Subject: powered glove for hand rehabilitation at home

Hello,

We sell therapy aids to people whose left hand is weak after a stroke. We want a powered rehabilitation glove set: a glove that opens and closes the weak hand, a cordless power unit worn on the same upper arm, and a control glove for the healthy right hand. It should either cycle on a timer or copy the healthy hand, with no wire between the two. We plan 20,000 sets a year.

These hands tend to curl up by themselves, so opening needs power as much as closing. A full stroke, from flat to fingertips on the palm or back, should take no more than 4 seconds, with 100 g hung on each fingertip. The therapist must be able to leave out any digit by hand.

The first size is for a medium adult hand. Its long fingers are 100 mm from knuckle to tip, in links of 40, 30 and 30 mm, and the little finger is 73 mm. The joints lie about 10 mm under the back of the finger.

When the wearer presses stop, or the battery dies, the hand must come free within 2 seconds. The force must stay limited even if the electronics fail.

It should run 2 hours on a charge and charge from any USB-C supply. The arm unit may be up to 180 x 90 x 55 mm without its strap. The weak hand should carry no more than 200 g, and the whole set should weigh no more than 850 g. The strap must fit arms 250 to 360 mm round, close with one hand and come off for washing.

We mould plastics and sew cloth. We do no metalwork, so metal parts must be standard bought ones, and our flat-bed sewing machines can't stitch inside a closed finger. The works cost should stay under 60 euros a set.

Regards

**Design reasoning**

**What a curled hand asks of each joint**

A 100 g weight pulls with 0.98 N. On a straight, level finger that is 0.10 N m at the knuckle (100 mm), 0.06 N m at the middle joint (60 mm) and 0.03 N m at the end joint (30 mm). The little finger's knuckle needs 0.07 N m. The thumb, taken at 100 and 60 mm from its two driven joints, needs 0.10 and 0.06 N m. The drive has to give this both ways, and it has to yield when a stiff hand resists.

**One air supply instead of five motors**

Cords pulled by motors would be strong enough. They need a motor, a reducer, a driver and a spool for each digit, a cord on both sides of the finger, and a new adjustment for each hand. At 60 euros a set I prefer one bought pump that feeds soft bellows on the back of the hand. Pressure lengthens a bellows and curls the joint under it. Vacuum shortens it and straightens the joint. Return springs would save the vacuum side, but closing would have to overcome them, and their pull could not be switched off at a stop.

The wearer's own joints are the hinges, so the glove needs no pins, bearings or reducers. Thirteen bellows span thirteen joints: three on each long finger, two on the little finger and two on the thumb.

**Bellows that push and pull**

The folds are 17.5 mm over the crests and 12.2 mm at the roots, with a 0.65 mm wall. That gives about 155 mm² of working area: 15.5 N at 100 kPa and 9.3 N at -60 kPa. The bellows' axis lies 11 mm above the cloth and the joints 9 to 12 mm below its face, so the lever is 20 to 23 mm. At a knuckle that is 15.5 N x 23 mm = 0.36 N m before losses.

The folds' stiffness and sideways bowing take a good part of it. For the middle third of the stroke I estimate:
- index and middle knuckles 0.17 N m, ring knuckle 0.13
- middle joints 0.12, end joints 0.14
- little finger 0.10 at the knuckle and 0.11 beyond
- thumb 0.16 at the base and 0.10 at the tip

All of these exceed what the weight asks. The finger's own weight and its pull to curl come on top, and have to be measured on hands. Torque also falls toward both ends of the stroke. A middle joint is still drawn straight with about 0.08 N m.

I mould the fingers' bellows in an arch, part of the way through their stroke. A long finger's middle bellows is 46 mm long at 65°. It shortens to 23 mm when the finger is straight and stretches to 55 mm at 90°. Moulded at its straight-finger length, it would have to more than double. With the thumb's two that takes eight different moulds, and the vented glove keeps some curl.

The material is polyurethane elastomer, moulded on a mandrel and blown off it with air. It is 85 Shore A, and 82 Shore A at the long fingers' middle joints, which shorten most.

**Getting the thrust into the cloth**

At the relief pressure of 120 kPa a bellows pushes with 19 N. Its neck, with a bore of about 11 mm, is stretched over two 12.3 mm barbs on an ABS connector. A foot stitched to the glove holds the connector between two prongs, and an anchor snaps over both and closes round the neck. In the opening stroke, 70 kPa pulls with 11 N on the connector's waist. It has 12 mm² of section, so the stress is about 0.9 MPa.

At 18 feet and 18 anchors a set, or 360,000 of each a year, moulding is the obvious process. Slits in each anchor's roof let the mould reach the snap hooks without slides.

The glove's back is 2 mm faced neoprene, die cut flat. The feet are stitched on while the back lies open, because the machines can't reach inside a finger. Loops and pockets close the fingers afterwards. A webbing stay keeps the thumb from being drawn back past straight.

**Leaving a digit out**

Each digit has a quarter-turn hand valve. Electric valves would be neater, but four of them shut at 1.5 W each add 6 W to a set that draws 8 W, and the run time of a new pack drops from 2.8 hours to about 1.6. They also cost more. An acetal plug turns in a silicone sleeve inside a polycarbonate body. With a plain plug, a valve shut under pressure would keep its digit curled through a stop. So a groove, 2.6 mm wide and 0.9 mm deep, runs up the plug to the gap under the knob. When the valve is shut, the groove faces the bellows' port and lets their air out to the room. It begins to open before the way from the pump closes, so that a knob left halfway doesn't lock the bellows either.

A welded distributor behind the wrist splits one 6 x 4 mm hose into five 5 x 3 mm tubes, so only one hose runs up the arm. The hose is tied at the glove and plugs into a push-in coupling at the unit.

**Fitting the works on an upper arm**

The pump gives 3 L/min, +200 and -70 kPa, and measures 76 x 49 x 30.4 mm. Beside the 37 mm battery it would make the unit 49 + 37 + two 2.3 mm walls = 90.6 mm wide, over the limit. End to end they take 144 mm of length, so the housing is 160 x 77 x 48 mm.

Two 18650 cells of 3 Ah hold 3.7 V x 6 Ah = 22.2 Wh against the 16 Wh needed. Cells of 2.2 Ah would cost less and charge sooner, but their 16.3 Wh leave only 2% to spare and fall short as they age. One 3 Ah cell would last 1.4 hours.

Two three-port solenoid valves choose pressure or vacuum, and a pressure sensor ends each stroke. A spring relief valve limits pressure to 120 kPa without electronics. A third valve opens when it loses current. The start key works a latch that cuts pump and valves, and the controller cannot override a stop.

The housing is one ABS sleeve, moulded on a core from each end. Pump, battery and board sit in a chassis that slides in and is held by two screws. The strap passes round a bar in each side of the housing, so it comes off without tools.

**Copying the healthy hand**

Bend sensors in five fingers would tell the unit more than it can use, since all open digits share one pressure. One switch in the palm, pressed by the closing fingers, is enough. It keys a radio transmitter on a coin cell, in a flat case that slides out of a pouch.

**Assembly and service**

Each chain of bellows is built on its feet and tested for leaks before the anchors close it. Tubes go onto the distributor in the open and are tested before its case is welded. In the unit, the air parts are joined on the bench and lowered in as one. The three plugs have 2, 3 and 6 ways, so they can't be swapped. They go in while the board is held 40 mm above the chassis, on loops in the leads.

To change the battery, unplug the hose, take off the strap, undo the two rear screws and draw the chassis. Then take off the bottom cap, unscrew the board, cut the tie on its sensor's hose, pull the hose off, lift the board, pull the battery's plug, undo the battery clamp and peel the battery off its pad.

**Check against the brief**

- **Medium hand:** not shown yet. Joints 10 mm under the finger's back lie 12 mm below the face of 2 mm cloth, but the middle and end joints are drawn at 9. At 12, a middle bellows shortens to 20 mm instead of 23, so lengths and torques must be worked out anew.
- **100 g on each fingertip:** to be tested. The estimates cover it in the middle third of the stroke; the ends are weaker, and their torque has yet to be worked out joint by joint.
- **4 s stroke:** as moulded, the bellows hold 539 mm x 155 mm² = 84 mL. From -60 to +100 kPa that takes 134 mL of free air, or 2.7 s at 50 mL/s. The bellows also grow as the hand closes, and the pump slows under pressure and vacuum, so a full stroke may take more than 4 s; to be worked out from the pump's curve and tested. If it does, the set needs a pump with more flow.
- **Any digit left out by hand:** met in the layout, with one quarter-turn valve for each of the five; their sealing is to be tested.
- **Timer or healthy hand, with no wire between:** both are provided; the radio link is to be tested.
- **Hand free within 2 s:** missed in part. Open digits should vent in about a second, to be tested. A digit that is left out has no pressure to lose, since its shut valve vents the bellows to the room; the groove that does so needs its own tests for flow and leaks. But the vented glove curls a straight finger with about 0.11 N m. Question to the buyer: does a hand curled that much count as free? Bellows moulded straighter curl it less but close it more weakly.
- **Force limit without electronics:** met for pressure, at 120 kPa in the open digits; those left out are vented. Vacuum is limited only by the pump's -70 kPa.
- **2 hours:** to be tested. At 8 W a new pack's 22.2 Wh last 2.8 hours. With a fifth lost, when cells usually count as worn out, 17.8 Wh still last 2.2 hours. The draw of 8 W has yet to be measured.
- **USB-C:** the unit charges from 5 V at 0.8 A, which USB-C chargers can give; a computer's port may give less. The charger reads the port's offer at the socket's CC contacts, and draws only 0.5 A where that is under 1.5 A. The 6 Ah then take about 12 hours instead of 7.5. To be tested with several.
- **Unit size:** met, 161 x 77 x 48.5 mm over coupling ring and keys, against 180 x 90 x 55 mm.
- **Mass:** about 150 g on the weak hand and 0.7 kg for the set, by estimate; to be weighed.
- **Arms of 250 to 360 mm, one-handed:** the strap is 600 mm long and should cover them; to be tried on wearers. It comes off for washing.
- **No metalwork:** met; all metal parts are bought.
- **60 euros:** not costed. Bought parts, moulding and sewing must be priced before release. The single pump, hand valves, single palm switch and moulded parts serve it.

Three more weak spots remain. Full vacuum pulls a straight knuckle and end joint backward with an estimated 0.15 and 0.12 N m, and only the wearer's joints stop them. Each finger needs a stay from the palm that is sewn to every link, with a new loop on the first, so that each joint stops at straight even while the next one is curled. Its lengths from link to link have to be worked out on hands, and its fit has to be tested. Against a stiff finger a bellows bows out by perhaps 15 to 25 mm. It needs a band over its folds that holds it down to the finger, with a width and slack still to be worked out. A thumb tip held fully bent may flatten its bellows at about -55 kPa. That bellows needs a thicker wall, to be worked out against the torque it costs.

**Changes before release**

The model that follows has neither the finger stays, nor the bands over the bellows, nor the thicker thumb bellows yet. All three hold up its release.

design.py (build123d, millimetres) builds the pieces and their assembly, and ends with product, the parts list, where each made piece names the folder of its shop programs. Its other words: bodies: what moves as one, the first standing still; joins: how the copies of a body hold; joints: a tree, each at 0 in the pose drawn; stops: copies that meet at the end of a range; cables: drawn only; order: each copy with the way it comes from, and how far; show: about six seconds of the product at work; stands: false if it is held, hung or bolted down; mounted: what a wall, door or bench holds; slings: cloth or cord fast to two bodies; yearly: how many are made in a year; spec: the ratings, loads, sizes and flows of such a product; drives: what moves each axis; tools: tool points with their payload. Part 1 of 4:

FILE: design.py
"""Pneumatic hand rehabilitation set: a powered left glove, an arm-worn pump unit and a right control glove."""
import functools
import math
from bisect import bisect
from itertools import accumulate

from build123d import *


DRAFT = 1.0
SLOPE = math.tan(math.radians(DRAFT))
PIN_SLOPE = math.tan(math.radians(0.55))
FIT = 0.1
ON_BASE = (Align.CENTER, Align.CENTER, Align.MIN)

# ---- Where the wearer holds the parts. A hand's frame: x toward the fingers, z out of its back.
UPRIGHT = Location(Plane((0, 0, 0), x_dir=(0, 0, 1), z_dir=(0, -1, 0)))
HAND = Pos(88, 18, 122) * UPRIGHT * Rot(Z=24) * Rot(Y=-18) * Rot(X=4)
MANIFOLD = Pos(119, 53, 39) * UPRIGHT * Rot(Z=17) * Rot(Y=-31) * Rot(X=-4)
UNIT = Pos(188, 272, 52) * Rot(Y=-4) * Rot(X=-13) * Rot(Z=61)
CONTROL = Pos(-81, -100, 118) * UPRIGHT * Rot(Z=-38)

# ---- Bellows: folds, and the arcs (length, bend) of the centre line.
# Polyurethane elastomer, moulded on a mandrel and stripped off it with air. It is hard enough to stay round under vacuum and tight on its barbs:
# 85 Shore A, and 82 Shore A at the long fingers' middle joints, which shorten most.
BELLOWS = {"Knuckle bellows": (13, ((19, 0), (18, 22))), "Finger bellows": (13, ((16, 0), (30, 65))), "Fingertip bellows": (12, ((9, -8), (34, 63))),
           "Ring knuckle bellows": (12, ((18, 0), (19, 40))), "Little knuckle bellows": (10, ((31, 44),)), "Little finger bellows": (13, ((54, 85),)),
           "Thumb base bellows": (11, ((31, 0),)), "Thumb bellows": (14, ((14, -39), (31, 50)))}
CREST_D, ROOT_D, CREST_R, ROOT_R = 17.5, 12.2, 0.85, 0.2
FOLD_T, NECK_D, NECK_L = 0.65, 12.5, 4.5  # wall and neck
AXIS_H = 11  # of the bellows, above the cloth

# ---- Anchors, feet and connectors
ANCHOR_L, TIP_L, ANCHOR_W, ANCHOR_TOP, ANCHOR_H, ANCHOR_WALL, ANCHOR_R = 20, 13, 18, 16, 20, 1.2, 1
TIP_TILT = 25  # a tip anchor leans forward on its foot
SLIT_Y, SLIT_W, SLIT_L, TIP_SLIT_L = 4.1, 1, 11, 6
CATCH_Z, CATCH_L, TIP_CATCH_L, TIP_CATCH_X, CATCH_T, BARB_W = 9.5, 7.2, 3.8, 1.6, 1.1, 0.8  # snap under each slit
CATCH_PLAY = 0.2  # the squeezed necks lift an anchor by so much, until its hooks bear
FOOT_T, CRADLE_H, STITCH_D, STITCH_Y = 1.2, 7.6, 1.2, 6
WEB_T, BUTTRESS_W = 1, 11.6  # they close a tip foot's prongs to a box
SOLE_RIB_T, SOLE_RIB_H, SOLE_RIB_R = 1.2, 4.2, 0.5  # under the connector's collar, ribs carry the thrust from the prongs to the cradles and their stitches
SPIGOT_D, SPIGOT_RIDGE_D, SPIGOT_TIP_D, SPIGOT_BORE, SPIGOT_RIDGES = 11.6, 12.3, 10.5, 8.6, (2, 3.2)  # two barbs widen the neck's 10.9 bore by 13%
COLLAR_D, COLLAR_T, COLLAR_CONE, WAIST_D, WAIST_BORE, HEAD_D, SHOULDER_D = 13.8, 1.3, 0.3, 4.7, 2.6, 6.4, 8

# ---- Tubes (outside, bore) and their barbs (shank, ridge, bore)
TUBE, HOSE = (5, 3), (6, 4)
TUBE_BARB, HOSE_BARB, BARB_L = (3.4, 3.8, 1.5), (4.4, 4.8, 2.5), 7
BARB_LEAD, BARB_LEAD_L = 0.7, 0.8  # a barb's tip tapers by so much, to 0.3 under the tube's bore
SWELL_D = 6.4  # a tube, where it is stretched over a valve's barb
VALVE_TUBE_ARC = (7, 14)

# ---- Finger valves
BARREL_D, BARREL_UNDER, BARREL_TOP = 10.4, -4, 4.8
VALVE_ARM, VALVE_ARM_D, VALVE_COLLAR_D = 9, 4.4, 7.5
KNOB_D, KNOB_T, KNOB_Z, WING_H, WING_T, RIB_PITCH, RIB_D = 16, 1.6, 7, 10, 2, 4, 3.2
PLUG_D, SEAT_D, PLUG_TAPER, SHOULDER_Z, CORING_D = 5.4, 7.4, 0.6, 4.2, 2.2
SEAL_ID, SEAL_L, SEAL_PORT_D, SEAL_RIB_D = 4.9, 5, 2.2, 1.2  # the plug squeezes its sleeve by a fifth
GROOVE_D, GROOVE_L, TAIL_L, CLIP_D, CLIP_T, CLIP_MOUTH = 4.4, 1.5, 1.3, 8, 1.2, 3.7
LUG_ARC, VALVE_TURN = 30, 90  # stop under the knob
BLEED_W, BLEED_Y = 2.6, 1.8  # groove up the plug, and its floor's distance from the axis; it vents the bellows of a shut valve, and begins to open before the way through closes

# ---- Manifold
CASE_L, CASE_W, CASE_H, CASE_R, CASE_WALL, OUTLET_PITCH = 35, 54, 18, 6, 1.6, 9
TROUGH_W, TROUGH_H, TROUGH_WALL, TROUGH_X = 9, 7, 1.2, 4  # distributor
OUTLETS = [OUTLET_PITCH * k for k in range(-2, 3)]
HOSE_SAG, HOSE_BEND = [(181, 164, 72), (56, 355, 70), (158, 300, -77.5)], (48, 32)  # they draw the 350 mm main hose along the forearm and round the elbow, with slack for a straight arm
THUMB_TUBE_WAY, THUMB_TUBE_BEND = [(-20, -14, 37)], (12, 15)  # they spread the thumb tube's two bends evenly, so that it doesn't kink

# ---- The cuff, as the flats that it makes round the hand: x, y, z, roll, spread and pitch. Five of them carry the base anchors.
FLATS = {"palm": (0, 0, -60, 180, 0, -16), "thumb": (-4, -39, -45, 101, -9, -25), "web": (0, -37, -20, 56, -19, -8), "index": (0, -21, -4, 23, -11, -2),
         "middle": (0, 0, 0, 0, 0, 0), "ring": (-1, 20.5, -5.7, -31, 0, -2), "little": (11, 38.5, -18.7, -43, 10, -2), "edge": (0, 44, -40, -98, 0, -14)}

# ---- Digits. For each joint: name, bellows, full range, lean of its plane of bending, roll of the next anchor.
DIGITS = {"index": (("knuckle", "Knuckle bellows", 70, 35, -1), ("middle joint", "Finger bellows", 90, -17, -17), ("end joint", "Fingertip bellows", 55, 0, 0)),
          "middle": (("knuckle", "Knuckle bellows", 70, -5, 1), ("middle joint", "Finger bellows", 90, 7, 0), ("end joint", "Fingertip bellows", 55, 0, 0)),
          "ring": (("knuckle", "Ring knuckle bellows", 70, 26, 4), ("middle joint", "Finger bellows", 90, 32, 18), ("end joint", "Fingertip bellows", 55, 0, 0)),
          "little": (("knuckle", "Little knuckle bellows", 70, 27, 9), ("middle joint", "Little finger bellows", 90, 39, 31)),
          "thumb": (("base", "Thumb base bellows", 45, 0, 0), ("tip", "Thumb bellows", 60, 0, 0))}
LONG_FINGERS = ("index", "middle", "ring")
FINGERS = (*LONG_FINGERS, "little")
# The hinges are the wearer's joints, in the bone: the anchor that each is measured from, how far ahead of it, and how deep under the cloth's face.
# A long finger's links are 40, 30 and 30 mm, and the little finger is 73 mm long.
HINGES = {**dict.fromkeys(LONG_FINGERS, ((1, -8, 12), (2, -12, 9), (2, 18, 9))), "little": ((1, -22, 11), (2, -30, 9)), "thumb": ((1, -25, 12), (1, 14, 11))}
# A finger's outer joints are parallel. Roll and yaw of its knuckle against them: the fingers spread as they open, and close side by side.
KNUCKLE_SKEW = {"index": (7, 8), "middle": (2, 6), "ring": (4, -4), "little": (-6, -4), "thumb": (0, 0)}
# Each digit's valve: outlet of the manifold, side to which its short tube bends, roll of the valve, knob's angle from open.
VALVES = {"index": (1, 0, -13, 25), "middle": (2, -45, -3, 90), "ring": (3, 37, 8, 90), "little": (4, 58, 14, 90), "thumb": (0, -85, -84, 0)}

# ---- Cloth: neoprene faced with knit
CLOTH_T, LINING_T, TAPE_T = 2, 1.5, 1
FORM_RIM = 3  # how far a shaping pad runs on past the seam
SEAM_X, ZIGZAG_X = 12, -14  # two panels lap to this far on both sides of a foot's middle; the orange back's rear edge
FINGER_W, THUMB_W, FINGER_TIP_X, THUMB_TIP_X, FINGER_ROOT_X, UNDERLAP_W = 21, 24, 8, 14, -19, 18
# Panel: digit, joint, radius of its fold, then its edges (thumb side, little finger's side) at its first and its second anchor.
FINGER_EDGES, UNDERLAP = (-FINGER_W / 2, FINGER_W / 2), (-UNDERLAP_W / 2, UNDERLAP_W / 2)
PANELS = {"Index knuckle panel": ("index", 0, 15, (-8.5, 10), (-13, 13)), "Middle knuckle panel": ("middle", 0, 20, (-11, 10), (-13, 12)),
          "Ring knuckle panel": ("ring", 0, 6, (-10, 10), (-11, 10)), "Little knuckle panel": ("little", 0, 12, (-10, 10), (-10, 11)),
          "Thumb base panel": ("thumb", 0, 0, (-10, 12), (-12, 15)),
          "Index panel": ("index", 1, 10, (-13, 14), UNDERLAP), "Middle panel": ("middle", 1, 12, (-13, 12), UNDERLAP),
          "Ring panel": ("ring", 1, 8, (-12, 10), UNDERLAP),
          "Fingertip panel": ("middle", 2, 16, FINGER_EDGES, FINGER_EDGES), "Little finger panel": ("little", 1, 4, FINGER_EDGES, FINGER_EDGES),
          "Thumb panel": ("thumb", 1, 12, (-12, 15), (-THUMB_W / 2, THUMB_W / 2))}
# Over the first links the panels widen until they meet: their edges past the first anchor, and before the second.
BELLIES = {"Index panel": ((-12, 15.5), (-10.5, 11)), "Middle panel": ((-16, 15.5), (-12, 14)), "Ring panel": ((-15.5, 12), (-14, 11))}
POCKET_L, POCKET_DEPTH, THUMB_POCKET_L, THUMB_POCKET_DEPTH = FINGER_TIP_X - FINGER_ROOT_X, 16, 52, 19
LOOP_L = 16  # a long finger's pocket goes on as a loop round the middle link, with a gap at the crease
STAY_L, STAY_W, STAY_LAP = 42, 14, 10  # from the thumb's pocket to the strap in the palm; it is taut when the thumb is straight
OVERLOCK_W, THUMB_SEAM_L, LOOP_SEAM_L, ZIGZAG_W, ZIGZAG_L, STITCH_PITCH = 2.5, 48, 28, 2, 20, 2
BINDING_W, BINDING_T, LABEL, LABEL_X = 5, 0.3, (16, 12), -46
# The cuff's outline as (flat, x, y, corner radius); flat 8 is the flap that closes over the palm.
CUFF_OUTLINE = [(0, -44, -14, 6), (0, -44, 15), (1, -42, 3), (2, -45, 3), (3, -44, 0), (4, -44, 1), (5, -45, -1), (6, -54, 2), (7, -45, -5), (8, -44, -20), (8, -44, 24, 14),
                (8, -6, 30, 14), (8, -4, -28), (7, 8, 8), (7, 14, -6), (6, SEAM_X, 9), (6, SEAM_X, -8), (5, SEAM_X, 8), (5, SEAM_X, -8), (4, SEAM_X, 8),
                (4, SEAM_X, -9), (3, SEAM_X, 9), (3, SEAM_X, -4), (2, -1, 14), (2, 52, 13, 4), (2, 52, -11, 4), (2, 6, -6), (1, SEAM_X, 11), (1, SEAM_X, -8),
                (0, -4, 30), (0, -4, -14, 6)]
CUFF_FOLD_R, CUFF_TAPE, CUFF_TAPE_AT = 5, (30, 24), (-24, 2)
TAB_W, TAB_L, TAB_WEB_X, TAB_SKEW, TAB_FOLD, TAB_FOLD_R = 28, 205, 92, 10, 139, 9
TAB_TAPE, TAB_TAPE_AT = (30, 20), (22, 1)
BOX_STITCH, BOX_STITCH_AT, THREAD_D = (20, 14), (18, 3), 0.6

# ---- Pump unit: x across, y from its face toward the arm, z from the elbow end
UNIT_L, UNIT_W, UNIT_D, UNIT_R, SHELL_WALL, CORE_DRAFT = 160, 77, 48, 17, 2.3, 0.5
CAP_T, LIP_H, LIP_T, TONGUE_W, TONGUE_H = 2, 2, 1.2, 40, 9  # lip and tongue
WINDOW_W, WINDOW_L, WINDOW_R, WINDOW_T, WINDOW_Z = 72, 99, 10, 1.2, 55.5
OPENING_W, OPENING_L = 44, 87
SLOT_L, SLOT_W, SLOT_Y = 97, 4.5, -4
KEYS_Z, KEYS_W, KEYS_R, KEY_GAP, CENTRE_KEY_D, KEY_RING_D, KEY_PROUD, KEY_PLAY = 132.5, 44, 14, 3, 13.6, 18.4, 0.5, 0.2
KEY_FLANGE, KEY_FLANGE_T, KEY_WALL, KEY_STEM_D, KEY_STEM_XY, KEY_TRAVEL = 0.8, 1.2, 1.2, 2.6, 12, 0.25
KEY_FLOAT = 0.3  # between flange and wall, so that no tolerance holds a switch down
OUTLET_AT = (7, -8)
REAR_SLOT_X, BAR_BACK_Y, SLOT_EDGE_R = 31.5, 11, 0.6  # a second slot in each rear corner leaves a bar, with a short straight way behind it
STRAP_W, STRAP_T, STRAP_END_R, STRAP_TIP, ARM_Y, ARM_R = 94, 1.5, 30, 38, 112, 34
# The strap is sewn flat, and comes off for washing: its root is hooked round one bar, and one hand pulls its tail back round the other. It closes on arms of 220 to 400 mm
STRAP_IN, STRAP_JOG_Y, STRAP_JOG = 34.6, 22, (3, 30)
ARM_TAPE, ARM_TAPE_END = (28, 60), 9
# ---- Inside the pump unit
CORE_INSET = SHELL_WALL + (UNIT_L / 2 - CAP_T) * math.tan(math.radians(CORE_DRAFT))
TRAY_WALL, TRAY_W, TRAY_RIM_Y, TRAY_BACK_Y, TRAY_R, RIB_T = 1.5, 66.6, -9, 19.2, 12.2, 1.2
TUNNEL_L, TUNNEL_SINK, TUNNEL_END = 98, 0.6, 2  # the chassis' waist, two collars and two lips shut the works off from the strap's slots
RAMPS, RAMP_PITCH, RAMP_END_Y = 7, 13, SLOT_Y - SLOT_W / 2 + 1  # under each lip; they turn the strap's end out of the side slot
FLOOR_Y = TRAY_BACK_Y - TRAY_WALL
WAIST_FLOOR_Y = FLOOR_Y - TUNNEL_SINK
BULKHEAD_T, BULKHEAD_Y, ACCESS_X, ACCESS_W, ACCESS_Y = 2, -4, 24, 13.6, 7
PUMP_L, PUMP_W, PUMP_T, PUMP_BLOCK, PUMP_R, MOTOR_D, MOTOR_X, PUMP_TOP = 76, 49, 30.4, 30, 4.5, 27.7, -9.3, 155
BOOT_W, BOOT_L, BOOT_T, BOOT_STRETCH, BOOT_GAP = 52.4, 23, 0.8, 1.2, 0.4  # the gap keeps it off the board
PUMP_Y = FLOOR_Y - BOOT_T - PUMP_T / 2
AIR_X, PORT_PITCH, PORT_L, LINK_L = 19, 14, 9, 14.5
SOLENOID_W, SOLENOID_L, SOLENOID_HEAD, SOLENOID_HEAD_D, SOLENOID_Z = 13, 20, 7, 9, 81.5
SOLENOID_PAD = (SOLENOID_W, SOLENOID_L - 2, 3.5)
TEE_L, TEE_PITCH, TEE_Z, STUB_L = 29, 6.8, SOLENOID_Z - LINK_L, 18
RELIEF_D, RELIEF_L, VENT_VALVE_D, VENT_VALVE_L = 7.4, 12, 10, 20
COUPLING_D, COUPLING_L, RELEASE_D, RELEASE_T, RELEASE_TRAVEL, RELEASE_PROUD = 10, 11.5, 10, 1.2, 1.2, 1  # push-in cartridge for 6 mm hose, ISO 14743; a knock only presses its ring flush
UNION_D, UNION_FLOOR, EAR_SPAN, EAR_T = 12.4, 1.4, 16.2, 1.4
COUPLING_Z, COUPLING_FLANGE_T = RELEASE_T + RELEASE_TRAVEL - RELEASE_PROUD, 0.8  # the cartridge's flange is shut in between the union and a step in the bottom cap
UNION_MOUTH_Z, HOSE_STOP_Z = COUPLING_Z + COUPLING_FLANGE_T, COUPLING_Z + COUPLING_L
OUTLET_STEP_D, OUTLET_STEP_Z = UNION_D + 2 * FIT, COUPLING_Z - 2 * FIT
UNION_L = HOSE_STOP_Z + UNION_FLOOR
CELL_D, PACK_L, PACK_X, PACK_Z = 18.6, 68, -7.3, 9.2
BATTERY_PAD, PAD_SQUEEZE = (CELL_D, 40, 1), 0.3
PACK_Y = WAIST_FLOOR_Y - BATTERY_PAD[2] + PAD_SQUEEZE - CELL_D / 2 + FIT
CLAMP_Y, CLAMP_Z, CLAMP_SPAN, CLAMP_W, CLAMP_T = PACK_Y - CELL_D / 2, 48, 42.2, 20, 2.5
CLAMP_SCREWS = [(PACK_X + side * CLAMP_SPAN / 2, CLAMP_Z) for side in (-1, 1)]
SCREW_D, SCREW_L, SCREW_HEAD, PILOT_D, CLEAR_D, BOSS_D = 2.2, 9.5, 4.2, 1.7, 2.4, 4.4
SINK_D, FLUSH_HEAD, FLUSH_HEAD_D, FLUSH_BELOW = 4.6, 1.1, 3.8, 0.1  # countersink for ISO 7050
TIE_W, TIE_T, TIE_HEAD, TIE_PULL = 2.5, 1, 4, 0.2
BACK_SCREWS, BOARD_SCREWS = [(-14, 6.5), (14, 6.5)], [(x, z) for z in (14, KEYS_Z) for x in (-28.5, 28.5)]
BOARD_W, BOARD_L, BOARD_T, BOARD_Z, BOARD_R = 63, 150, 1.6, 2.5, 4
BOARD_BACK_Y = FLOOR_Y - 2 * BOOT_T - PUMP_T - BOOT_GAP
BOARD_FACE_Y = BOARD_BACK_Y - BOARD_T
SWITCH_W, SWITCH_BODY, SWITCH_H, PLUNGER_W = 6, 2.4, 3.1, 2.8
SWITCHES = [(0, KEYS_Z)] + [(sx * KEY_STEM_XY, KEYS_Z + sz * KEY_STEM_XY) for sx, sz in ((1, 1), (-1, 1), (-1, -1), (1, -1))]
SENSOR_AT, SENSOR_W, SENSOR_H, SENSOR_PORT = (20, 12), 7, 3.5, 6
SENSOR_HOSE_WAY, SENSOR_HOSE_BEND = [(30, -3, 40), (36, 17, 29)], (14, 16)  # they draw the sensor's hose in an easy curve
USB_X, USB_Z, USB_W, USB_H, USB_ROOM = -17, 1, 9, 3.2, (13, 7.2)  # USB-C receptacle, and room for its plug's body
SOCKET_Z, SOCKETS = 56, {"battery": (-23, 3), "pump": (-11, 2), "valves": (3.5, 6)}  # x, ways: no plug fits another's socket
SOCKET_SIZES = {2: (2, 7.9, 7.6, 5.5, 5.8), 6: (2, 15.9, 7.6, 5.5, 13.8), 3: (2.5, 11, 7.1, 6, 9.8)}  # JST PH, 2 A, and XH, 3 A: pitch, width, length, height, width of the plug
BEEPER_AT, SOUND_HOLE_D, SOUND_PITCH, SOUND_Y = (0, 146), 1.5, 3, -18.4
MASK_W, MASK_L, MASK_H, MASK_WALL, PEG_D, PEGS = 46, 89, 4.4, 1.2, 2, [(0, 16), (0, 95)]
# Lamps behind the legends: x, z, and the length of each one's cell.
LAMPS = {**{f"battery {k + 1}": (-12, 76 + 5 * k, 3.5) for k in range(4)}, "run": (-12, 59, 13), "mirror": (-12, 44, 13), "automatic": (-12, 29, 13),
         "flexion": (12, 90, 5), "extension": (12, 66, 5), "time": (12, 19, 5)}
FIGURES = [(12, 81.5), (12, 57.5), (12, 38), (12, 27.5)]  # flexion level, extension level, two for the minutes
CELL_W, FIGURE_L = 12, 9

# ---- Control glove: flat panels that are rolled round the hand's edges; the palm laps the back's seam allowance.
PALM_Z, LITTLE_Y, BACK_SLOPE, ALLOWANCE = -14.5, -28, 7, 6
BACK, CROWN_R = Pos(0, 4, 22.2) * Rot(Y=BACK_SLOPE) * Rot(X=-2), 140  # the back falls toward the fingers, and is arched toward the little finger
THUMB_SIDE, INDEX_SIDE = Pos(1, 26) * Rot(Z=45), Pos(95, 72) * Rot(Z=5)
EDGE_R, LITTLE_EDGE_R = 10.5, (15, 6.5)  # at the little finger: toward the back and toward the palm
STALL_ENDS = [(70, -33), (91, -25, 12), (101, -9, 12), (100, -1.5), (113, 11, 11), (107, 23.5), (118, 36, 14), (106, 51), (109, 60, 9), (99, 70, 14), (70, 77)]
THUMB_L, THUMB_STALL_W, THUMB_HOLE = 94, 20.5, [(20, 55), (47.5, 56, 4), (75, 84), (20, 84)]
SEAM_GAP = 0.7
VENT_D, VENT_PITCH, VENT_ROWS, LONE_VENTS = 2, 5.5, [(92, 61), (97, 35), (94, 11), (82, -16)], [(77, 63), (86, 49), (86, 23), (80, -1), (66, -16)]
GUSSET_L, GUSSET_H, GUSSET_R, GUSSET_SLOPE = 18, 27.5, 3.2, 24
GUSSETS = ((90, 49, 7), (90, 23, 2), (84, -1, -4))  # the root of each, and its way
WRIST_TAB_L, WRIST_TAB_W, WRIST_TAB_END, WRIST_TAB_AT, WRIST_TAB_ROOT = 56, 17, 7, (7, 3), 15
WRIST_SLIT, WRIST_SLIT_W, TAB_STITCH_INSET = ((-2, 4), (22, 28)), 1.6, 2  # the tab closes the slit
EDGE_SEAM_L, THUMB_ZIGZAG_L = 84, 28
STALL_SEAM_D, STALL_SEAM = 1.2, [(31, 54.6), (36, 54.8), (42, 55), (47, 55.4), (51, 58.4), (55, 62), (61, 64), (67, 66)]
PIPING_D, PIPING = 4, [(27, 30), (20, 31), (12, 24), (5, 20), (1.5, 23.5)]
SENDER_L, SENDER_W, SENDER_H, SENDER_WALL, SENDER_R, SENDER_AT = 44, 30, 11, 1.2, 5, (52, 16)  # transmitter in the palm
SENDER_BOARD, SENDER_BOARD_R, SENDER_SPLIT, SENDER_SCREWS = (40, 26, 1), 3, 5.8, [(-17, 0), (17, 0)]
BUTTON_D, BUTTON_X, POUCH_H, POUCH_R = 13.6, 6, 13.3, 4
# The button lands on two posts of the base, which pass through the board; a rubber pad over the switch takes the travel that is left after the click
BUTTON_TRAVEL, BUTTON_PAD, STOP_D, LEDGE_D = 0.6, (6, 6, 1), 2, 3.2
BUTTON_STOPS, SWITCH_PROP, CELL_X = [(BUTTON_X, -7), (BUTTON_X, 7)], (BUTTON_X + 2.2, 0), -3.6  # the CR2032 lies under the board, between these and the far boss
FLAP_W, FLAP_ROOT, FLAP_TOP, FLAP_TAPE = 24, 6, 14, (10, 20)  # it shuts the pouch, out of which the transmitter slides for a new cell


# ======== Shapes that several pieces share ========

def section(x, y0, y1, z0, z1, n, mid, slope, side):
    """The outline across X at x: y0 to y1 wide at height mid, z0 to z1 high. n: 2 an ellipse, 3 full, 6 nearly square; (above, below) if they differ. Both halves lean in from mid by slope, the draft."""
    y, half, edges = (y0 + y1) / 2, (y1 - y0) / 2, []
    for high, power in zip((z1 - mid, z0 - mid), n if isinstance(n, tuple) else (n, n)):
        if abs(high) < 1e-6:
            edges.append(Edge.make_line((x, y1, mid), (x, y0, mid)))
            continue
        lean = min(slope * abs(high), 0.6 * half)
        turns = [k * math.pi / 400 for k in range(401)]
        rise = [abs(math.sin(t)) ** (2 / power) if 0 < k < 400 else 0 for k, t in enumerate(turns)]
        fine = [Vector(x, y + (half - lean * r) * math.copysign(abs(math.cos(t)) ** (2 / power), math.cos(t)), mid + high * r) for t, r in zip(turns, rise)]
        run = [0, *accumulate((b - a).length for a, b in zip(fine, fine[1:]))]
        spots = [(bisect(run, s := run[-1] * k / 12) - 1, s) for k in range(1, 12)]
        points = [fine[0], *(fine[i] + (fine[i + 1] - fine[i]) * ((s - run[i]) / (run[i + 1] - run[i])) for i, s in spots), fine[-1]]
        ways = [Vector(0, -lean, way * high).normalized() * (run[-1] / 12) for way in (1, -1)]
        edges.append(Edge.make_spline(points, ways, parameters=list(range(13)), scale=False))
    return Wire([edges[side < 0], Edge.make_line((x, y0, mid), (x, y1, mid))] if side else edges)


def rounded(s, depth, how):
    """Rows that close the end s over depth: a "dome", a barrel about "y" or "z" (which narrows at its tip, for draft), or "flat" with an edge of that radius."""
    x, y0, y1, z0, z1, n, mid = s
    y, out = (y0 + y1) / 2, []
    for f in (0.12, 0.2, 0.3, 0.4, 0.5, 0.6, 0.7, 0.8, 0.87, 0.93, 0.97, 0.99, 1):
        fy, fz = {"dome": (f, f), "y": (1, f), "z": (f, 1 - (1 - f) ** 4 * 1.3), "flat": (1, 1)}[how]
        edge = abs(depth) * (1 - f) * (how == "flat")
        out.append((x + depth * (1 - math.sqrt(1 - f * f)), y + (y0 - y) * fy + edge, y + (y1 - y) * fy - edge, mid + (z0 - mid) * fz + edge, mid + (z1 - mid) * fz - edge, n, mid))
    return out


def even(rows):
    """Rows at even steps, on curves that pass through the given ones and never overshoot them: a loft through uneven sections bulges."""
    flat = [(*r[:5], *(r[5] if isinstance(r[5], tuple) else (r[5], r[5])), r[6]) for r in rows]
    steps = [math.hypot(b[0] - a[0], max(abs(v - u) for u, v in zip(a[1:5], b[1:5]))) for a, b in zip(flat, flat[1:])]
    rates = [[(v - u) / h for u, v in zip(a, b)] for a, b, h in zip(flat, flat[1:], steps)]
    slopes = [rates[0], *([2 * p * q / (p + q) if p * q > 0 else 0 for p, q in zip(a, b)] for a, b in zip(rates, rates[1:])), rates[-1]]
    out, count = [], min(max(round(sum(steps) / 15), 20), 40)
    for i in range(count):
        s, k = i * sum(steps) / (count - 1), 0
        while k < len(steps) - 1 and s > steps[k]:
            s, k = s - steps[k], k + 1
        t, h = s / steps[k], steps[k]
        r = [(1 + 2 * t) * (1 - t) ** 2 * a + t * (1 - t) ** 2 * h * p + t * t * (3 - 2 * t) * b + t * t * (t - 1) * h * q for a, b, p, q in zip(flat[k], flat[k + 1], slopes[k], slopes[k + 1])]
        out.append((*r[:5], (r[5], r[6]), r[7]))
    return out


def laid(rows, wall, start, end, past):
    rows = [(*r[:5], r[5] if len(r) > 5 else 2.5, r[6] if len(r) > 6 else (r[3] + r[4]) / 2) for r in rows]
    if wall:
        slope = lambda k, i: (rows[min(k + 1, len(rows) - 1)][i] - rows[max(k - 1, 0)][i]) / (rows[min(k + 1, len(rows) - 1)][0] - rows[max(k - 1, 0)][0])
        rows = [(r[0], *(r[i] + wall * math.hypot(1, slope(k, i)) * (1 if i % 2 else -1) for i in range(1, 5)), *r[5:]) for k, r in enumerate(rows)]
    for way, how in ((1, start), (-1, end)):
        first, rest = (rows[0], rows[1:]) if way > 0 else (rows[-1], rows[-2::-1])
        first = (first[0] + way * (wall if how else -past * bool(wall)), *first[1:])
        rows = ((rounded(first, way * max(how[0] - wall, 1), how[1]) if how else [first]) + rest)[::way]
    return even(rows)


def body(rows, wall=0.0, start=None, end=None, side=0, past=1.0, draft=1.5, at=Plane.XY):
    """A smooth solid along X through rows (x, y0, y1, z0, z1, n, mid); n and mid may be left off; mid = z0 (a flat bottom) is for solid bodies with square or dome ends only.
    start, end: (depth, "dome", "y", "z" or "flat") closes that end inside the first or last x, round or with an edge radius, and the next row lies further in than depth; None cuts it square and leaves it open.
    With wall: the room inside, which runs past an open end. side: 1 or -1 gives only what lies above or below mid; a room then reaches 1 past it, so that a half shell is the one less the other. at: where X, Y and Z lie."""
    rows = [(*r[:6], r[6] - side * bool(wall)) for r in laid(rows, wall, start, end, past)]
    near = [(rows[max(k - 1, 0)], rows[min(k + 1, len(rows) - 1)]) for k in range(len(rows))]
    steep = [min(math.hypot(1, max(abs(b[1] - a[1]), abs(b[2] - a[2])) / (b[0] - a[0])), 4) for a, b in near]
    return Solid.make_loft([at * section(*r, math.tan(math.radians(draft)) * s, side) for r, s in zip(rows, steep)])


def frustum(length, width, z0, z1, lean_l=SLOPE, lean_w=SLOPE):
    """A block that is length x width at z0 and narrows toward z1."""
    high = abs(z1 - z0)
    plane = Plane((-length / 2, width / 2 * math.copysign(1, z1 - z0), z0), x_dir=(1, 0, 0), z_dir=(0, -math.copysign(1, z1 - z0), 0))
    return Solid.make_wedge(length, high, width, high * lean_l, high * lean_w, length - high * lean_l, width - high * lean_w, plane)


def turned(profile):
    """A round body about z from its (radius, z) outline."""
    return Solid.revolve(Face(Wire.make_polygon([(r, 0, z) for r, z in profile])), 360, Axis.Z)


def barb_outline(size, z, way=1):
    """From the root of a hose barb at z to its tip."""
    shank, ridge, _ = size
    return [(shank / 2, z), (shank / 2, z + way * BARB_L / 2), (ridge / 2, z + way * BARB_L / 2), (shank / 2, z + way * (BARB_L - BARB_LEAD_L)),
            ((shank - BARB_LEAD) / 2, z + way * BARB_L)]


def barb(size):
    return turned([(0, 0), *barb_outline(size, 0), (0, BARB_L)])


def bore(size, depth):
    """The way through a barb, from its tip and on past its root; it narrows by its pin's draft."""
    return turned([(0, BARB_L), (size[2] / 2, BARB_L), (size[2] / 2 - depth * PIN_SLOPE, BARB_L - depth), (0, BARB_L - depth)])


def arc(length, bend):
    """The step along x over an arc that bends toward -z."""
    if not bend:
        return Pos(length, 0, 0)
    radius = length / math.radians(bend)
    return Pos(0, 0, -radius) * Rot(Y=bend) * Pos(0, 0, radius)


def station(arcs, run):
    """The frame at that run along a chain of arcs, which goes straight on past both ends."""
    place = Pos(min(run, 0), 0, 0)
    for length, bend in arcs:
        part = min(max(run, 0), length)
        place, run = place * arc(part, bend * part / length), run - length
    return place * Pos(max(run, 0), 0, 0)


def spot(place, x=0, y=0, z=0):
    return (place * Pos(x, y, z)).position


def heading(place, x=0, y=0, z=0):
    return (spot(place, x, y, z) - place.position).normalized()


def hose_run(start, end, lead, tail, via, handles):
    a, b = spot(start, z=lead), spot(end, z=tail)
    near, far = handles or [0.42 * (b - a).length] * 2
    return Edge.make_bezier(a, spot(start, z=lead + near), *via, spot(end, z=tail + far), b)


def hose(size, start, end, via=(), handles=None, lead=BARB_L, tail=BARB_L, swollen=()):
    """A tube from the root of one barb to the root of another, drawn toward the points via; each frame's z points along its barb."""
    run = hose_run(start, end, lead, tail, via, handles)
    a, b = run @ 0, run @ 1
    path = Wire([Edge.make_line(start.position, a), run, Edge.make_line(b, end.position)])
    with BuildPart() as tube:
        with BuildSketch(Plane(start)):
            Circle(size[0] / 2)
            Circle(size[1] / 2, mode=Mode.SUBTRACT)
        sweep(path=path)
        for place in swollen:
            wall = sum(size) / 4
            add(place * turned([(wall, 0), (SWELL_D / 2 - 0.3, 0), (SWELL_D / 2, BARB_L / 2), (wall, BARB_L - 0.2)]))
    return tube.part


def outline_face(corners):
    """A face from (x, y) or (x, y, radius) corners."""
    face = Face(Wire.make_polygon([(c[0], c[1], 0) for c in corners]))
    for x, y, radius in (c for c in corners if len(c) > 2):
        face = face.fillet_2d(radius, [min(face.vertices(), key=lambda v: math.hypot(v.X - x, v.Y - y))])
    return face


def pattern(seats, radii, corners, thick):
    """Lays cloth flat that runs over a row of flats, with its face in z = 0 of each. corners: (flat, x, y) or (flat, x, y, radius).
    Gives the outline in the first flat's frame, and each fold as (frame where it starts, angle, inner radius, width)."""
    seats = [seats[0].inverse() * seat for seat in seats]
    lies, folds = [Location()], []
    for a, b, radius in zip(seats, seats[1:], radii):
        to = a.inverse() * b
        normal = heading(to, z=1)
        across = Vector(normal.X, normal.Y, 0)
        if across.length < 1e-6:
            lies.append(lies[-1])
            continue
        crease = across * (normal.dot(to.position) / across.length ** 2)
        angle = math.degrees(math.atan2(across.length, normal.Z)) * math.copysign(1, across.dot(crease))
        way = across.normalized() * math.copysign(1, angle)
        face_r = radius + thick if angle > 0 else -radius
        start = a * Location(Plane(crease - way * face_r * math.tan(math.radians(angle / 2)), x_dir=way, z_dir=(0, 0, 1)))
        width = math.radians(abs(angle)) * (radius + thick / 2)
        flat = lies[-1].inverse() * start
        folds.append((flat, angle, radius, width))
        lies.append(start * arc(face_r * math.radians(angle), angle) * Pos(-width, 0, 0) * flat.inverse())
    return [(*tuple(spot(lies[k].inverse() * seats[k], x, y))[:2], *radius) for k, x, y, *radius in corners], folds


def draped(corners, folds, thick):
    """Cloth of that outline, below z = 0, rolled over each of its folds."""
    far = 1000
    band = lambda x0, x1: Face(Wire.make_polygon([(x0, -far, 0), (x1, -far, 0), (x1, far, 0), (x0, far, 0)]))
    rest, lie, parts = outline_face(corners), Location(), []
    for start, angle, radius, width in folds:
        rest = rest.moved(start.inverse())
        lie = lie * start
        parts += [lie * Solid.extrude(f, (0, 0, -thick)) for f in rest.intersect(band(-far, 0)).faces()]
        face_r, ribs, spans = radius + thick if angle > 0 else -radius, [], set()
        for k in range(9):
            ys = [v.Y for v in rest.intersect(Edge.make_line((width * k / 8, -far, 0), (width * k / 8, far, 0))).vertices()]
            rib = Wire.make_polygon([(0, min(ys), 0), (0, max(ys), 0), (0, max(ys), -thick), (0, min(ys), -thick)])
            ribs.append(arc(face_r * math.radians(angle * k / 8), angle * k / 8) * rib)
            spans.add((round(min(ys), 4), round(max(ys), 4)))
        roller = Axis((0, 0, -face_r), (0, math.copysign(1, angle), 0))
        parts.append(lie * (Solid.make_loft(ribs) if len(spans) > 1 else Solid.revolve(Face(ribs[0]), abs(angle), roller)))
        rest = rest.intersect(band(width, far)).faces()[0].moved(start)
        lie = lie * arc(face_r * math.radians(angle), angle) * Pos(-width, 0, 0) * start.inverse()
    parts.append(lie * Solid.extrude(rest, (0, 0, -thick)))
    return parts[0].fuse(*parts[1:], tol=1e-4) if folds else parts[0]


def band_cut(path, width, thick, *corner):
    """A band that runs along x through straights, and bends as (inner radius, angle), positive toward its face."""
    run, folds = 0, []
    for step in path:
        if isinstance(step, tuple):
            radius, angle = step
            folds.append((Pos(run), -angle, radius, math.radians(abs(angle)) * (radius + thick / 2)))
            step = folds[-1][3]
        run += step
    return [(x, side * width / 2, *corner) for x, side in ((0, -1), (run, -1), (run, 1), (0, 1))], folds, thick


def cloth(cut):
    with BuildPart() as piece:
        add(draped(*cut))
    return piece.part


def pad(length, width, thick, radius=2):
    with BuildPart() as piece:
        with BuildSketch():
            RectangleRounded(length, width, radius)
        extrude(amount=thick)
    return piece.part


# ======== The powered glove's skeleton ========

def run_of(kind):
    return sum(length for length, _ in BELLOWS[kind][1])


BASE = {name: HAND * Pos(x, y, z) * Rot(X=roll) * Rot(Z=spread) * Rot(Y=pitch) for name, (x, y, z, roll, spread, pitch) in FLATS.items()}
SEATS, MOUTHS, CLOTH_SEATS, VALVE_TUBES, VALVE_SEATS = {}, {}, {}, {}, {}  # anchors, bellows, the cloth under each anchor, short tubes, valves
for digit, links in DIGITS.items():
    SEATS[digit], MOUTHS[digit] = [BASE[digit]], []
    for number, (_, kind, _, lean, roll) in enumerate(links, 1):
        mouth = SEATS[digit][-1] * Pos(ANCHOR_L / 2, 0, AXIS_H) * Rot(X=lean)
        half = (TIP_L if number == len(links) else ANCHOR_L) / 2
        MOUTHS[digit].append(mouth)
        SEATS[digit].append(mouth * station(BELLOWS[kind][1], run_of(kind)) * Rot(X=roll - lean) * Pos(half, 0, -AXIS_H))
    CLOTH_SEATS[digit] = [*SEATS[digit][:-1], SEATS[digit][-1] * Rot(Y=-TIP_TILT)]
    _, side, roll, _ = VALVES[digit]
    VALVE_TUBES[digit] = BASE[digit] * Pos(-ANCHOR_L / 2, 0, AXIS_H) * Rot(Z=180) * Rot(X=side)
    VALVE_SEATS[digit] = VALVE_TUBES[digit] * Pos(BARB_L) * arc(*VALVE_TUBE_ARC) * Pos(BARB_L + VALVE_ARM) * Rot(X=-side) * Rot(Z=180) * Rot(X=roll)

ALONG_X, AGAINST_X = Rot(Y=90), Rot(Y=-90)


# ======== Powered glove: cloth ========

CUFF_FLATS = [BASE[name] for name in FLATS] + [BASE["palm"] * Pos(0, 0, CLOTH_T + TAPE_T)]
TAB_SEAT = BASE["web"] * Pos(0, 0, TAPE_T + CLOTH_T)
TAB_PALM_SEAT = TAB_SEAT * Pos(TAB_WEB_X) * Rot(Z=TAB_SKEW) * Rot(Y=TAB_FOLD)
STAY_SEAT = CLOTH_SEATS["thumb"][-1] * Pos(THUMB_TIP_X - THUMB_POCKET_L + STAY_LAP, 0, 2 * FIT - CLOTH_T - THUMB_POCKET_DEPTH - LINING_T) * Rot(Y=180)


def cuff_cut():
    return *pattern(CUFF_FLATS, [CUFF_FOLD_R] * len(FLATS), CUFF_OUTLINE, CLOTH_T), CLOTH_T


def panel_seats(digit, joint):
    """A panel's face at both its anchors: it lies under the cuff and under the next panel."""
    near, far = CLOTH_SEATS[digit][joint:joint + 2]
    return near * Pos(0, 0, 0 if joint else -CLOTH_T), far * Pos(0, 0, 0 if joint == len(DIGITS[digit]) - 1 else -CLOTH_T)


def panel_cut(name):
    digit, joint, radius, first, second = PANELS[name]
    near = [(0, ZIGZAG_X if joint == 1 else -SEAM_X, first)] if joint else [(0, -SEAM_X, UNDERLAP), (0, SEAM_X, first)]
    if joint == len(DIGITS[digit]) - 1:
        far = [(1, FINGER_ROOT_X, second), (1, THUMB_TIP_X if digit == "thumb" else FINGER_TIP_X, second, second[1] - 1)]
    else:
        far = [(1, -ANCHOR_L / 4, second), (1, SEAM_X, UNDERLAP)]
    belly = [(flat, x, edges) for (flat, x), edges in zip(((0, SEAM_X), (1, -ANCHOR_L / 2)), BELLIES.get(name, ()))]
    sides = [[(flat, x, edges[side], *corner) for flat, x, edges, *corner in near + belly + far] for side in (0, 1)]
    return *pattern(panel_seats(digit, joint), [radius], sides[0] + sides[1][::-1], CLOTH_T), CLOTH_T


def securing_strap_cut():
    """From its tab on the back of the hand, over the thumb's web and across the palm to its root on the cuff."""
    flats = [TAB_SEAT, TAB_PALM_SEAT, CUFF_FLATS[-1] * Pos(0, 0, CLOTH_T)]
    corners = [(0, 0, -TAB_W / 2, TAB_W / 2 - 1), (0, TAB_L, -TAB_W / 2, 2), (0, TAB_L, TAB_W / 2, 2), (0, 0, TAB_W / 2, TAB_W / 2 - 1)]
    return *pattern(flats, [TAB_FOLD_R, CUFF_FOLD_R], corners, CLOTH_T), CLOTH_T


def thumb_stay_cut():
    corners = [(0, x, side * STAY_W / 2, 2) for x, side in ((0, -1), (STAY_L, -1), (STAY_L, 1), (0, 1))]
    return *pattern([STAY_SEAT, TAB_PALM_SEAT * Pos(0, 0, LINING_T)], [CUFF_FOLD_R], corners, LINING_T), LINING_T


def make_thumb_stay():
    return cloth(thumb_stay_cut())


def make_cuff():
    return cloth(cuff_cut())


def make_cuff_binding():
    """The face of the tape that is sewn round the wrist's edge."""
    edge = [corner[:3] for corner in CUFF_OUTLINE[1:len(CUFF_FLATS) + 1]]
    corners = edge + [(flat, x + BINDING_W, y) for flat, x, y in edge[::-1]]
    flats = [flat * Pos(0, 0, BINDING_T) for flat in CUFF_FLATS]
    return cloth((*pattern(flats, [CUFF_FOLD_R + CLOTH_T] * len(FLATS), corners, BINDING_T), BINDING_T))


def make_panel(name):
    return cloth(panel_cut(name))


def make_securing_strap():
    return cloth(securing_strap_cut())


def make_cuff_hook_tape():
    return pad(*CUFF_TAPE, TAPE_T)


def make_tab_hook_tape():
    return pad(*TAB_TAPE, TAPE_T)


def make_box_stitch():
    with BuildPart() as stitch:
        with BuildSketch():
            RectangleRounded(*BOX_STITCH, 2 * THREAD_D)
            RectangleRounded(*(size - 2 * THREAD_D for size in BOX_STITCH), THREAD_D, mode=Mode.SUBTRACT)
        extrude(amount=THREAD_D / 2)
    return stitch.part


def zigzag(length):
    with BuildPart() as seam:
        with BuildSketch():
            for k in range(length // STITCH_PITCH):
                with Locations((0, (k + 0.5) * STITCH_PITCH - length / 2)):
                    Rectangle(THREAD_D, math.hypot(ZIGZAG_W, STITCH_PITCH) + THREAD_D / 2, rotation=(-1) ** k * math.degrees(math.atan2(ZIGZAG_W, STITCH_PITCH)))
        extrude(amount=THREAD_D / 2)
    return seam.part


def make_zigzag_seam():
    """Where the orange back is sewn to the black one."""
    return zigzag(ZIGZAG_L)


def overlock(length, width, tip):
    """The seam round a pocket: a row of thread on the back, stitches from it over the edge, and a row across that tacks the tip foot."""
    half = width / 2
    with BuildLine() as edge:
        FilletPolyline((tip - length, -half), (tip, -half), (tip, half), (tip - length, half), radius=half - 1)
    path = edge.wire()
    count = round(path.length / STITCH_PITCH)
    stitches = [Plane(path @ ((k + 0.5) / count), x_dir=path % ((k + 0.5) / count), z_dir=(0, 0, 1)).location for k in range(count)]
    with BuildPart() as seam:
        with BuildSketch():
            with Locations((tip - 2 * length, 0)):
                for inset, mode in ((OVERLOCK_W - THREAD_D, Mode.ADD), (OVERLOCK_W, Mode.SUBTRACT)):
                    RectangleRounded(4 * length - 2 * inset, width - 2 * inset, half - 1 - inset, mode=mode)
            with Locations((tip, 0)):
                Rectangle(2 * length, width, mode=Mode.INTERSECT)
            with Locations((-TIP_L / 4, 0)):
                Rectangle(THREAD_D, width - 2 * OVERLOCK_W + THREAD_D)
            with Locations(*stitches), Locations((0, (OVERLOCK_W - THREAD_D) / 2)):
                Rectangle(THREAD_D, OVERLOCK_W)
        extrude(amount=THREAD_D / 2)
        with Locations(*stitches):
            Box(THREAD_D, THREAD_D / 2, CLOTH_T, align=(Align.CENTER, Align.MAX, Align.MAX))
    return seam.part


def make_pocket_seam():
    return overlock(POCKET_L, FINGER_W, FINGER_TIP_X)


def make_thumb_seam():
    return overlock(THUMB_SEAM_L, THUMB_W, THUMB_TIP_X)


def make_loop_seam():
    """The same stitches go on along both edges of a finger's strip, and hold its loop; a row across tacks the foot."""
    edge = FINGER_W / 2
    with BuildPart() as seam:
        with BuildSketch():
            with GridLocations(0, 2 * (edge - OVERLOCK_W) + THREAD_D, 1, 2):
                Rectangle(LOOP_SEAM_L, THREAD_D)
            with GridLocations(STITCH_PITCH, 2 * edge - OVERLOCK_W + THREAD_D, LOOP_SEAM_L // STITCH_PITCH, 2):
                Rectangle(THREAD_D, OVERLOCK_W)
            Rectangle(THREAD_D, 2 * (edge - OVERLOCK_W) + THREAD_D)
        extrude(amount=THREAD_D / 2)
        with GridLocations(STITCH_PITCH, 2 * edge + THREAD_D / 2, LOOP_SEAM_L // STITCH_PITCH, 2):
            Box(THREAD_D, THREAD_D / 2, CLOTH_T, align=(Align.CENTER, Align.CENTER, Align.MAX))
    return seam.part


def make_cuff_label():
    return pad(*LABEL, BINDING_T, 1)


def pocket_form(length, width, depth, tip, wall=0.0):
    """The outside of a finger pocket, or with a wall the finger in it; it runs on past the rim and the mouth."""
    half = width / 2
    rows = [(x, -half, half, -deep, FORM_RIM, 2.6, FORM_RIM) for x, deep in ((tip - length - 4, depth), (tip - 0.7 * length, depth - 0.5), (tip, depth - 3))]
    return body(rows, wall, end=(0.42 * length, "dome"), side=-1, draft=0)


def pocket(length, width, depth, tip):
    with BuildPart() as cup:
        add(pocket_form(length, width, depth, tip))
        add(pocket_form(length, width, depth, tip, LINING_T), mode=Mode.SUBTRACT)
        with Locations((tip - length, 0, 0)):
            Box(2 * length, 2 * width, 2 * depth, align=(Align.MIN, Align.CENTER, Align.MAX), mode=Mode.INTERSECT)
    return cup.part


def make_finger_pocket():
    return pocket(POCKET_L, FINGER_W, POCKET_DEPTH, FINGER_TIP_X)


def make_thumb_pocket():
    return pocket(THUMB_POCKET_L, THUMB_W, THUMB_POCKET_DEPTH, THUMB_TIP_X)


def finger_loop_cut():
    leg = POCKET_DEPTH + CLOTH_T - FINGER_W / 2
    return band_cut([leg, (FINGER_W / 2 - LINING_T, -180), leg], LOOP_L, LINING_T)


def make_finger_loop():
    return cloth(finger_loop_cut())


# ======== Powered glove: bellows chains ========

def fold_run(kind, share):
    """How far along the centre line that share of the folds lies: they are evenly spaced on the hollow side of each arc."""
    arcs = BELLOWS[kind][1]
    hollow = [length - math.radians(abs(bend)) * (CREST_D + ROOT_D) / 4 for length, bend in arcs]
    return sum(length * min(max((share * sum(hollow) - before) / side, 0), 1) for (length, _), side, before in zip(arcs, hollow, [0, *accumulate(hollow)]))

def bellows_skin(kind, wall=0.0, more=(0, 0)):
    """The outside of a bellows, or with a wall the air in it: round crests and roots, and straight flanks between them. more lengthens the necks."""
    folds, arcs = BELLOWS[kind]
    run, half = run_of(kind), run_of(kind) / (2 * folds)
    rise = (CREST_D - ROOT_D) / 2 - CREST_R - ROOT_R
    flank = math.atan2(rise, half) + math.asin((CREST_R + ROOT_R) / math.hypot(rise, half))
    ring = lambda place, x, r: place * Edge.make_circle(r, Plane((x, 0, 0), x_dir=(0, 0, -1), z_dir=(1, 0, 0)))
    rings, faces = [ring(station(arcs, 0), -NECK_L - more[0], NECK_D / 2 - wall)], []
    for k in range(2 * folds + 1):
        place, neck = station(arcs, fold_run(kind, k / (2 * folds))), k in (0, 2 * folds) and not wall
        centre, radius = (CREST_D / 2 - CREST_R, CREST_R - wall) if k % 2 else ((NECK_D if neck else ROOT_D) / 2 + ROOT_R, -ROOT_R - wall)
        first, last = -flank * (k > 0), flank * (k < 2 * folds)
        points = [(abs(radius) * math.sin(a), centre + radius * math.cos(a)) for a in (first, (first + last) / 2, last)]
        faces.append(place * Face.revolve(Edge.make_three_point_arc(*((x, 0, -r) for x, r in points)), 360, Axis.X))
        rings += [ring(place, *points[0]), ring(place, *points[2])]
    rings.append(ring(station(arcs, run), NECK_L + more[1], NECK_D / 2 - wall))
    faces += [Face.make_surface_from_curves(a, b) for a, b in zip(rings[::2], rings[1::2])]
    return Solid(Shell([*faces, Face(Wire(rings[0])), Face(Wire(rings[-1]))]))


def make_bellows(kind):
    with BuildPart() as bellows:
        add(bellows_skin(kind))
        add(bellows_skin(kind, FOLD_T, (1, 1)), mode=Mode.SUBTRACT)
    return bellows.part


ANCHOR_LEAN = (ANCHOR_W - ANCHOR_TOP) / 2 / ANCHOR_H
NOTCH_R = NECK_D / 2 + FIT


def anchor_form(length, wall=0.0, below=4):
    return frustum(length + 2 * (below * SLOPE - wall), ANCHOR_W + 2 * (below * ANCHOR_LEAN - wall), -below, ANCHOR_H - wall, SLOPE, ANCHOR_LEAN)


def anchor_notch(length, end):
    """Room for a bellows' neck in that end wall, open at the bottom."""
    with BuildPart() as notch:
        with BuildSketch(Plane.YZ.offset(end * length / 2)):
            with Locations((0, AXIS_H)):
                Circle(NOTCH_R)
            Polygon((-NOTCH_R - 0.25, -5), (NOTCH_R + 0.25, -5), (NOTCH_R, AXIS_H), (-NOTCH_R, AXIS_H), align=None)
        extrude(amount=ANCHOR_WALL + 0.5, both=True)
    return notch.part


def anchor(length, tilt, catch_l, catch_x, slit_l, open_ends):
    roof, inner = ANCHOR_H - ANCHOR_WALL, SLIT_Y + SLIT_W / 2
    with BuildPart() as cover:
        add(anchor_form(length))
        fillet(cover.edges().filter_by_position(Axis.Z, 0, ANCHOR_H), ANCHOR_R)
        add(anchor_form(length, ANCHOR_WALL, 5), mode=Mode.SUBTRACT)
        add([anchor_notch(length, end) for end in open_ends], mode=Mode.SUBTRACT)
        with BuildSketch(Plane.YZ.offset(catch_x), mode=Mode.PRIVATE) as legs:  # two snap legs
            Polygon((inner, roof), (inner - 0.1, CATCH_Z), (inner - 0.1 - BARB_W, CATCH_Z), (inner - 0.1 - BARB_W, CATCH_Z - 0.5), (inner, CATCH_Z - 2),
                    (inner + CATCH_T - 0.12, CATCH_Z - 2), (inner + CATCH_T, roof), align=None)
            mirror(about=Plane.YZ)
        add(extrude(legs.sketch, catch_l, both=True, mode=Mode.PRIVATE) & Pos(catch_x) * frustum(catch_l, ANCHOR_W, roof, 0, SLOPE / 2, 0))
        with Locations(*[(catch_x / 2, side * SLIT_Y, roof) for side in (-1, 1)]):  # the slits over their barbs
            Box(slit_l, SLIT_W, 2 * ANCHOR_WALL, align=ON_BASE, mode=Mode.SUBTRACT)
        split(bisect_by=Plane(Rot(Y=-tilt)))
    return cover.part


def make_anchor():
    return anchor(ANCHOR_L, 0, CATCH_L, 0, SLIT_L, (-1, 1))


def make_tip_anchor():
    return anchor(TIP_L, TIP_TILT, TIP_CATCH_L, TIP_CATCH_X, TIP_SLIT_L, (-1,))


PRONG_IN, PRONG_OUT = WAIST_D / 2 + FIT, SLIT_Y - SLIT_W / 2 - FIT


def foot_windows(catch_l, catch_x):
    """The room under each prong's barb, which opens through the sole."""
    return [Pos(catch_x, side * (PRONG_OUT + 0.6)) * frustum(catch_l + 0.6, 1.3, -5, CATCH_Z + CATCH_PLAY, SLOPE / 2, 0.007) for side in (-1, 1)]


def foot(length, tilt, catch_l, catch_x, open_ends):
    """Stitched to the cloth; its prongs take the connector and catch the anchor."""
    sole, inside = Plane(Rot(Y=-tilt)), length - 2 * (ANCHOR_WALL + 2 * FIT)
    cradle_x = length / 2 - ANCHOR_WALL / 2 - FIT
    with BuildPart() as base:
        with BuildSketch(Plane.XY.offset(-5)):
            RectangleRounded(inside, ANCHOR_W - 2 * (ANCHOR_WALL + 3 * FIT), 1)
            with Locations(*[(end * inside / 2, 0) for end in open_ends]):
                Rectangle(2 * (ANCHOR_WALL + FIT), NECK_D)
            with Locations(*[(end * (inside / 2 - 2), side * STITCH_Y) for end in (-1, 1) for side in (-1, 1)]):
                Circle(STITCH_D / 2, mode=Mode.SUBTRACT)
        extrude(amount=10)
        split(bisect_by=sole.offset(FOOT_T), keep=Keep.BOTTOM)
        for end in open_ends:  # cradle that closes the anchor's notch
            add(Pos(end * cradle_x) * frustum(ANCHOR_WALL + 0.12, NECK_D + 0.12, -5, CRADLE_H, SLOPE / 2, SLOPE / 2))
        rib_end = cradle_x if 1 in open_ends else catch_x + catch_l / 2
        with Locations(*[((rib_end - cradle_x) / 2, side * (PRONG_OUT - SOLE_RIB_T / 2)) for side in (-1, 1)]):
            add(frustum(rib_end + cradle_x, SOLE_RIB_T, -5, SOLE_RIB_H, 0, SLOPE / 2))
        roots = base.edges().filter_by_position(Axis.X, -cradle_x, rib_end - FIT).filter_by_position(Axis.Y, -PRONG_OUT, PRONG_OUT)
        fillet(roots.filter_by_position(Axis.Z, -SOLE_RIB_H, SOLE_RIB_H - FIT), SOLE_RIB_R)
        with Locations(Pos(0, 0, AXIS_H) * ALONG_X):
            Cylinder(NECK_D / 2, 2 * length, mode=Mode.SUBTRACT)
        with BuildSketch(Plane.YZ.offset(catch_x), mode=Mode.PRIVATE) as prongs:
            Polygon((PRONG_IN - 0.12, -5), (PRONG_OUT + BARB_W, -5), (PRONG_OUT + BARB_W, CATCH_Z + 0.6), (PRONG_OUT, CATCH_Z + 2.2), (PRONG_IN + 0.05, CATCH_Z + 2.2), align=None)
            mirror(about=Plane.YZ)
        add(extrude(prongs.sketch, catch_l, both=True, mode=Mode.PRIVATE) & Pos(catch_x) * frustum(catch_l + 0.2, ANCHOR_W, -5, ANCHOR_H, SLOPE / 2, 0))
        if tilt:  # a web and a buttress brace the prongs against the whole thrust; the buttress also stops the anchor's legs
            add(Pos(catch_x - (catch_l - WEB_T) / 2 + FIT) * frustum(WEB_T + 0.2, PRONG_IN + PRONG_OUT, -5, AXIS_H - PRONG_IN, SLOPE / 2, 0))
            add(Pos(catch_x + catch_l / 2) * frustum(WEB_T, PRONG_IN + PRONG_OUT + 0.8, -5, AXIS_H - HEAD_D / 2 - 2 * FIT, SLOPE / 2, SLOPE / 2))
            buttress = frustum(WEB_T + 0.3, BUTTRESS_W, -5, CATCH_Z + 2.2, SLOPE / 2, SLOPE / 2) - frustum(ANCHOR_W, HEAD_D + 0.6, ANCHOR_H, AXIS_H - HEAD_D / 2 - 2 * FIT)
            add(Pos(catch_x + (catch_l + WEB_T) / 2 + 0.25) * buttress)
        add(foot_windows(catch_l, catch_x), mode=Mode.SUBTRACT)
        split(bisect_by=sole)
    return base.part


def make_foot():
    return foot(ANCHOR_L, 0, CATCH_L, 0, (-1, 1))


def make_tip_foot():
    return foot(TIP_L, TIP_TILT, TIP_CATCH_L, TIP_CATCH_X, (-1,))


def spigot_outline(end):
    """From the waist to the mouth of a spigot that ends at z = end. Behind the barbs the anchor's notch and the foot's cradle squeeze the neck's wall by a quarter."""
    way = math.copysign(1, end)
    root, collar = end - way * NECK_L, end - way * (NECK_L + COLLAR_T)
    barbs = [(d / 2, end - way * back) for back in SPIGOT_RIDGES[::-1] for d in (SPIGOT_D, SPIGOT_RIDGE_D)]
    return [(WAIST_D / 2, collar - way * COLLAR_CONE), (COLLAR_D / 2, collar), (COLLAR_D / 2, root - way * FIT), (SPIGOT_D / 2, root), *barbs, (SPIGOT_TIP_D / 2, end)]


def spigot_bore(end):
    floor = end - math.copysign(NECK_L - 0.2, end)
    return [(SPIGOT_BORE / 2, end), (SPIGOT_BORE / 2 - 0.1, floor), (WAIST_BORE / 2, floor)]


CONNECTOR_END = ANCHOR_L / 2
BLIND_HEAD, BLIND_END = (TIP_CATCH_X + TIP_CATCH_L / 2 + k for k in (0.1, 1.15))  # a head behind the prongs
INLET_SHOULDER = -CATCH_L / 2 - FIT  # it takes the pull of the opening stroke to the prongs
# Each connector as its outside and its bore, both from -z to +z.
CONNECTORS = {
    "Through connector": ([*spigot_outline(-CONNECTOR_END)[::-1], *spigot_outline(CONNECTOR_END)],
                          [*spigot_bore(-CONNECTOR_END), (WAIST_BORE / 2 - 0.06, 0), *spigot_bore(CONNECTOR_END)[::-1]]),
    "Inlet connector": ([*barb_outline(TUBE_BARB, -CONNECTOR_END, -1)[::-1], (NECK_D / 2, COLLAR_CONE - CONNECTOR_END), (NECK_D / 2, COLLAR_CONE + COLLAR_T - CONNECTOR_END),
                         (WAIST_D / 2, 2 * COLLAR_CONE + COLLAR_T - CONNECTOR_END), (WAIST_D / 2, INLET_SHOULDER - COLLAR_T - FIT), (SHOULDER_D / 2, INLET_SHOULDER - COLLAR_T),
                         (SHOULDER_D / 2, INLET_SHOULDER - FIT), (WAIST_D / 2, INLET_SHOULDER), *spigot_outline(CONNECTOR_END)],
                        [(TUBE_BARB[2] / 2, -CONNECTOR_END - BARB_L), (TUBE_BARB[2] / 2 - 0.08, 1 - CONNECTOR_END), (WAIST_BORE / 2 - 0.15, 1 - CONNECTOR_END), *spigot_bore(CONNECTOR_END)[::-1]]),
    "Blind connector": ([*spigot_outline(-TIP_L / 2)[::-1], (WAIST_D / 2, BLIND_HEAD), (HEAD_D / 2, BLIND_HEAD), (HEAD_D / 2, BLIND_END), (0, BLIND_END)],
                        [*spigot_bore(-TIP_L / 2), (WAIST_BORE / 2 - 0.06, BLIND_END - 1.1), (0, BLIND_END - 1.1)])}
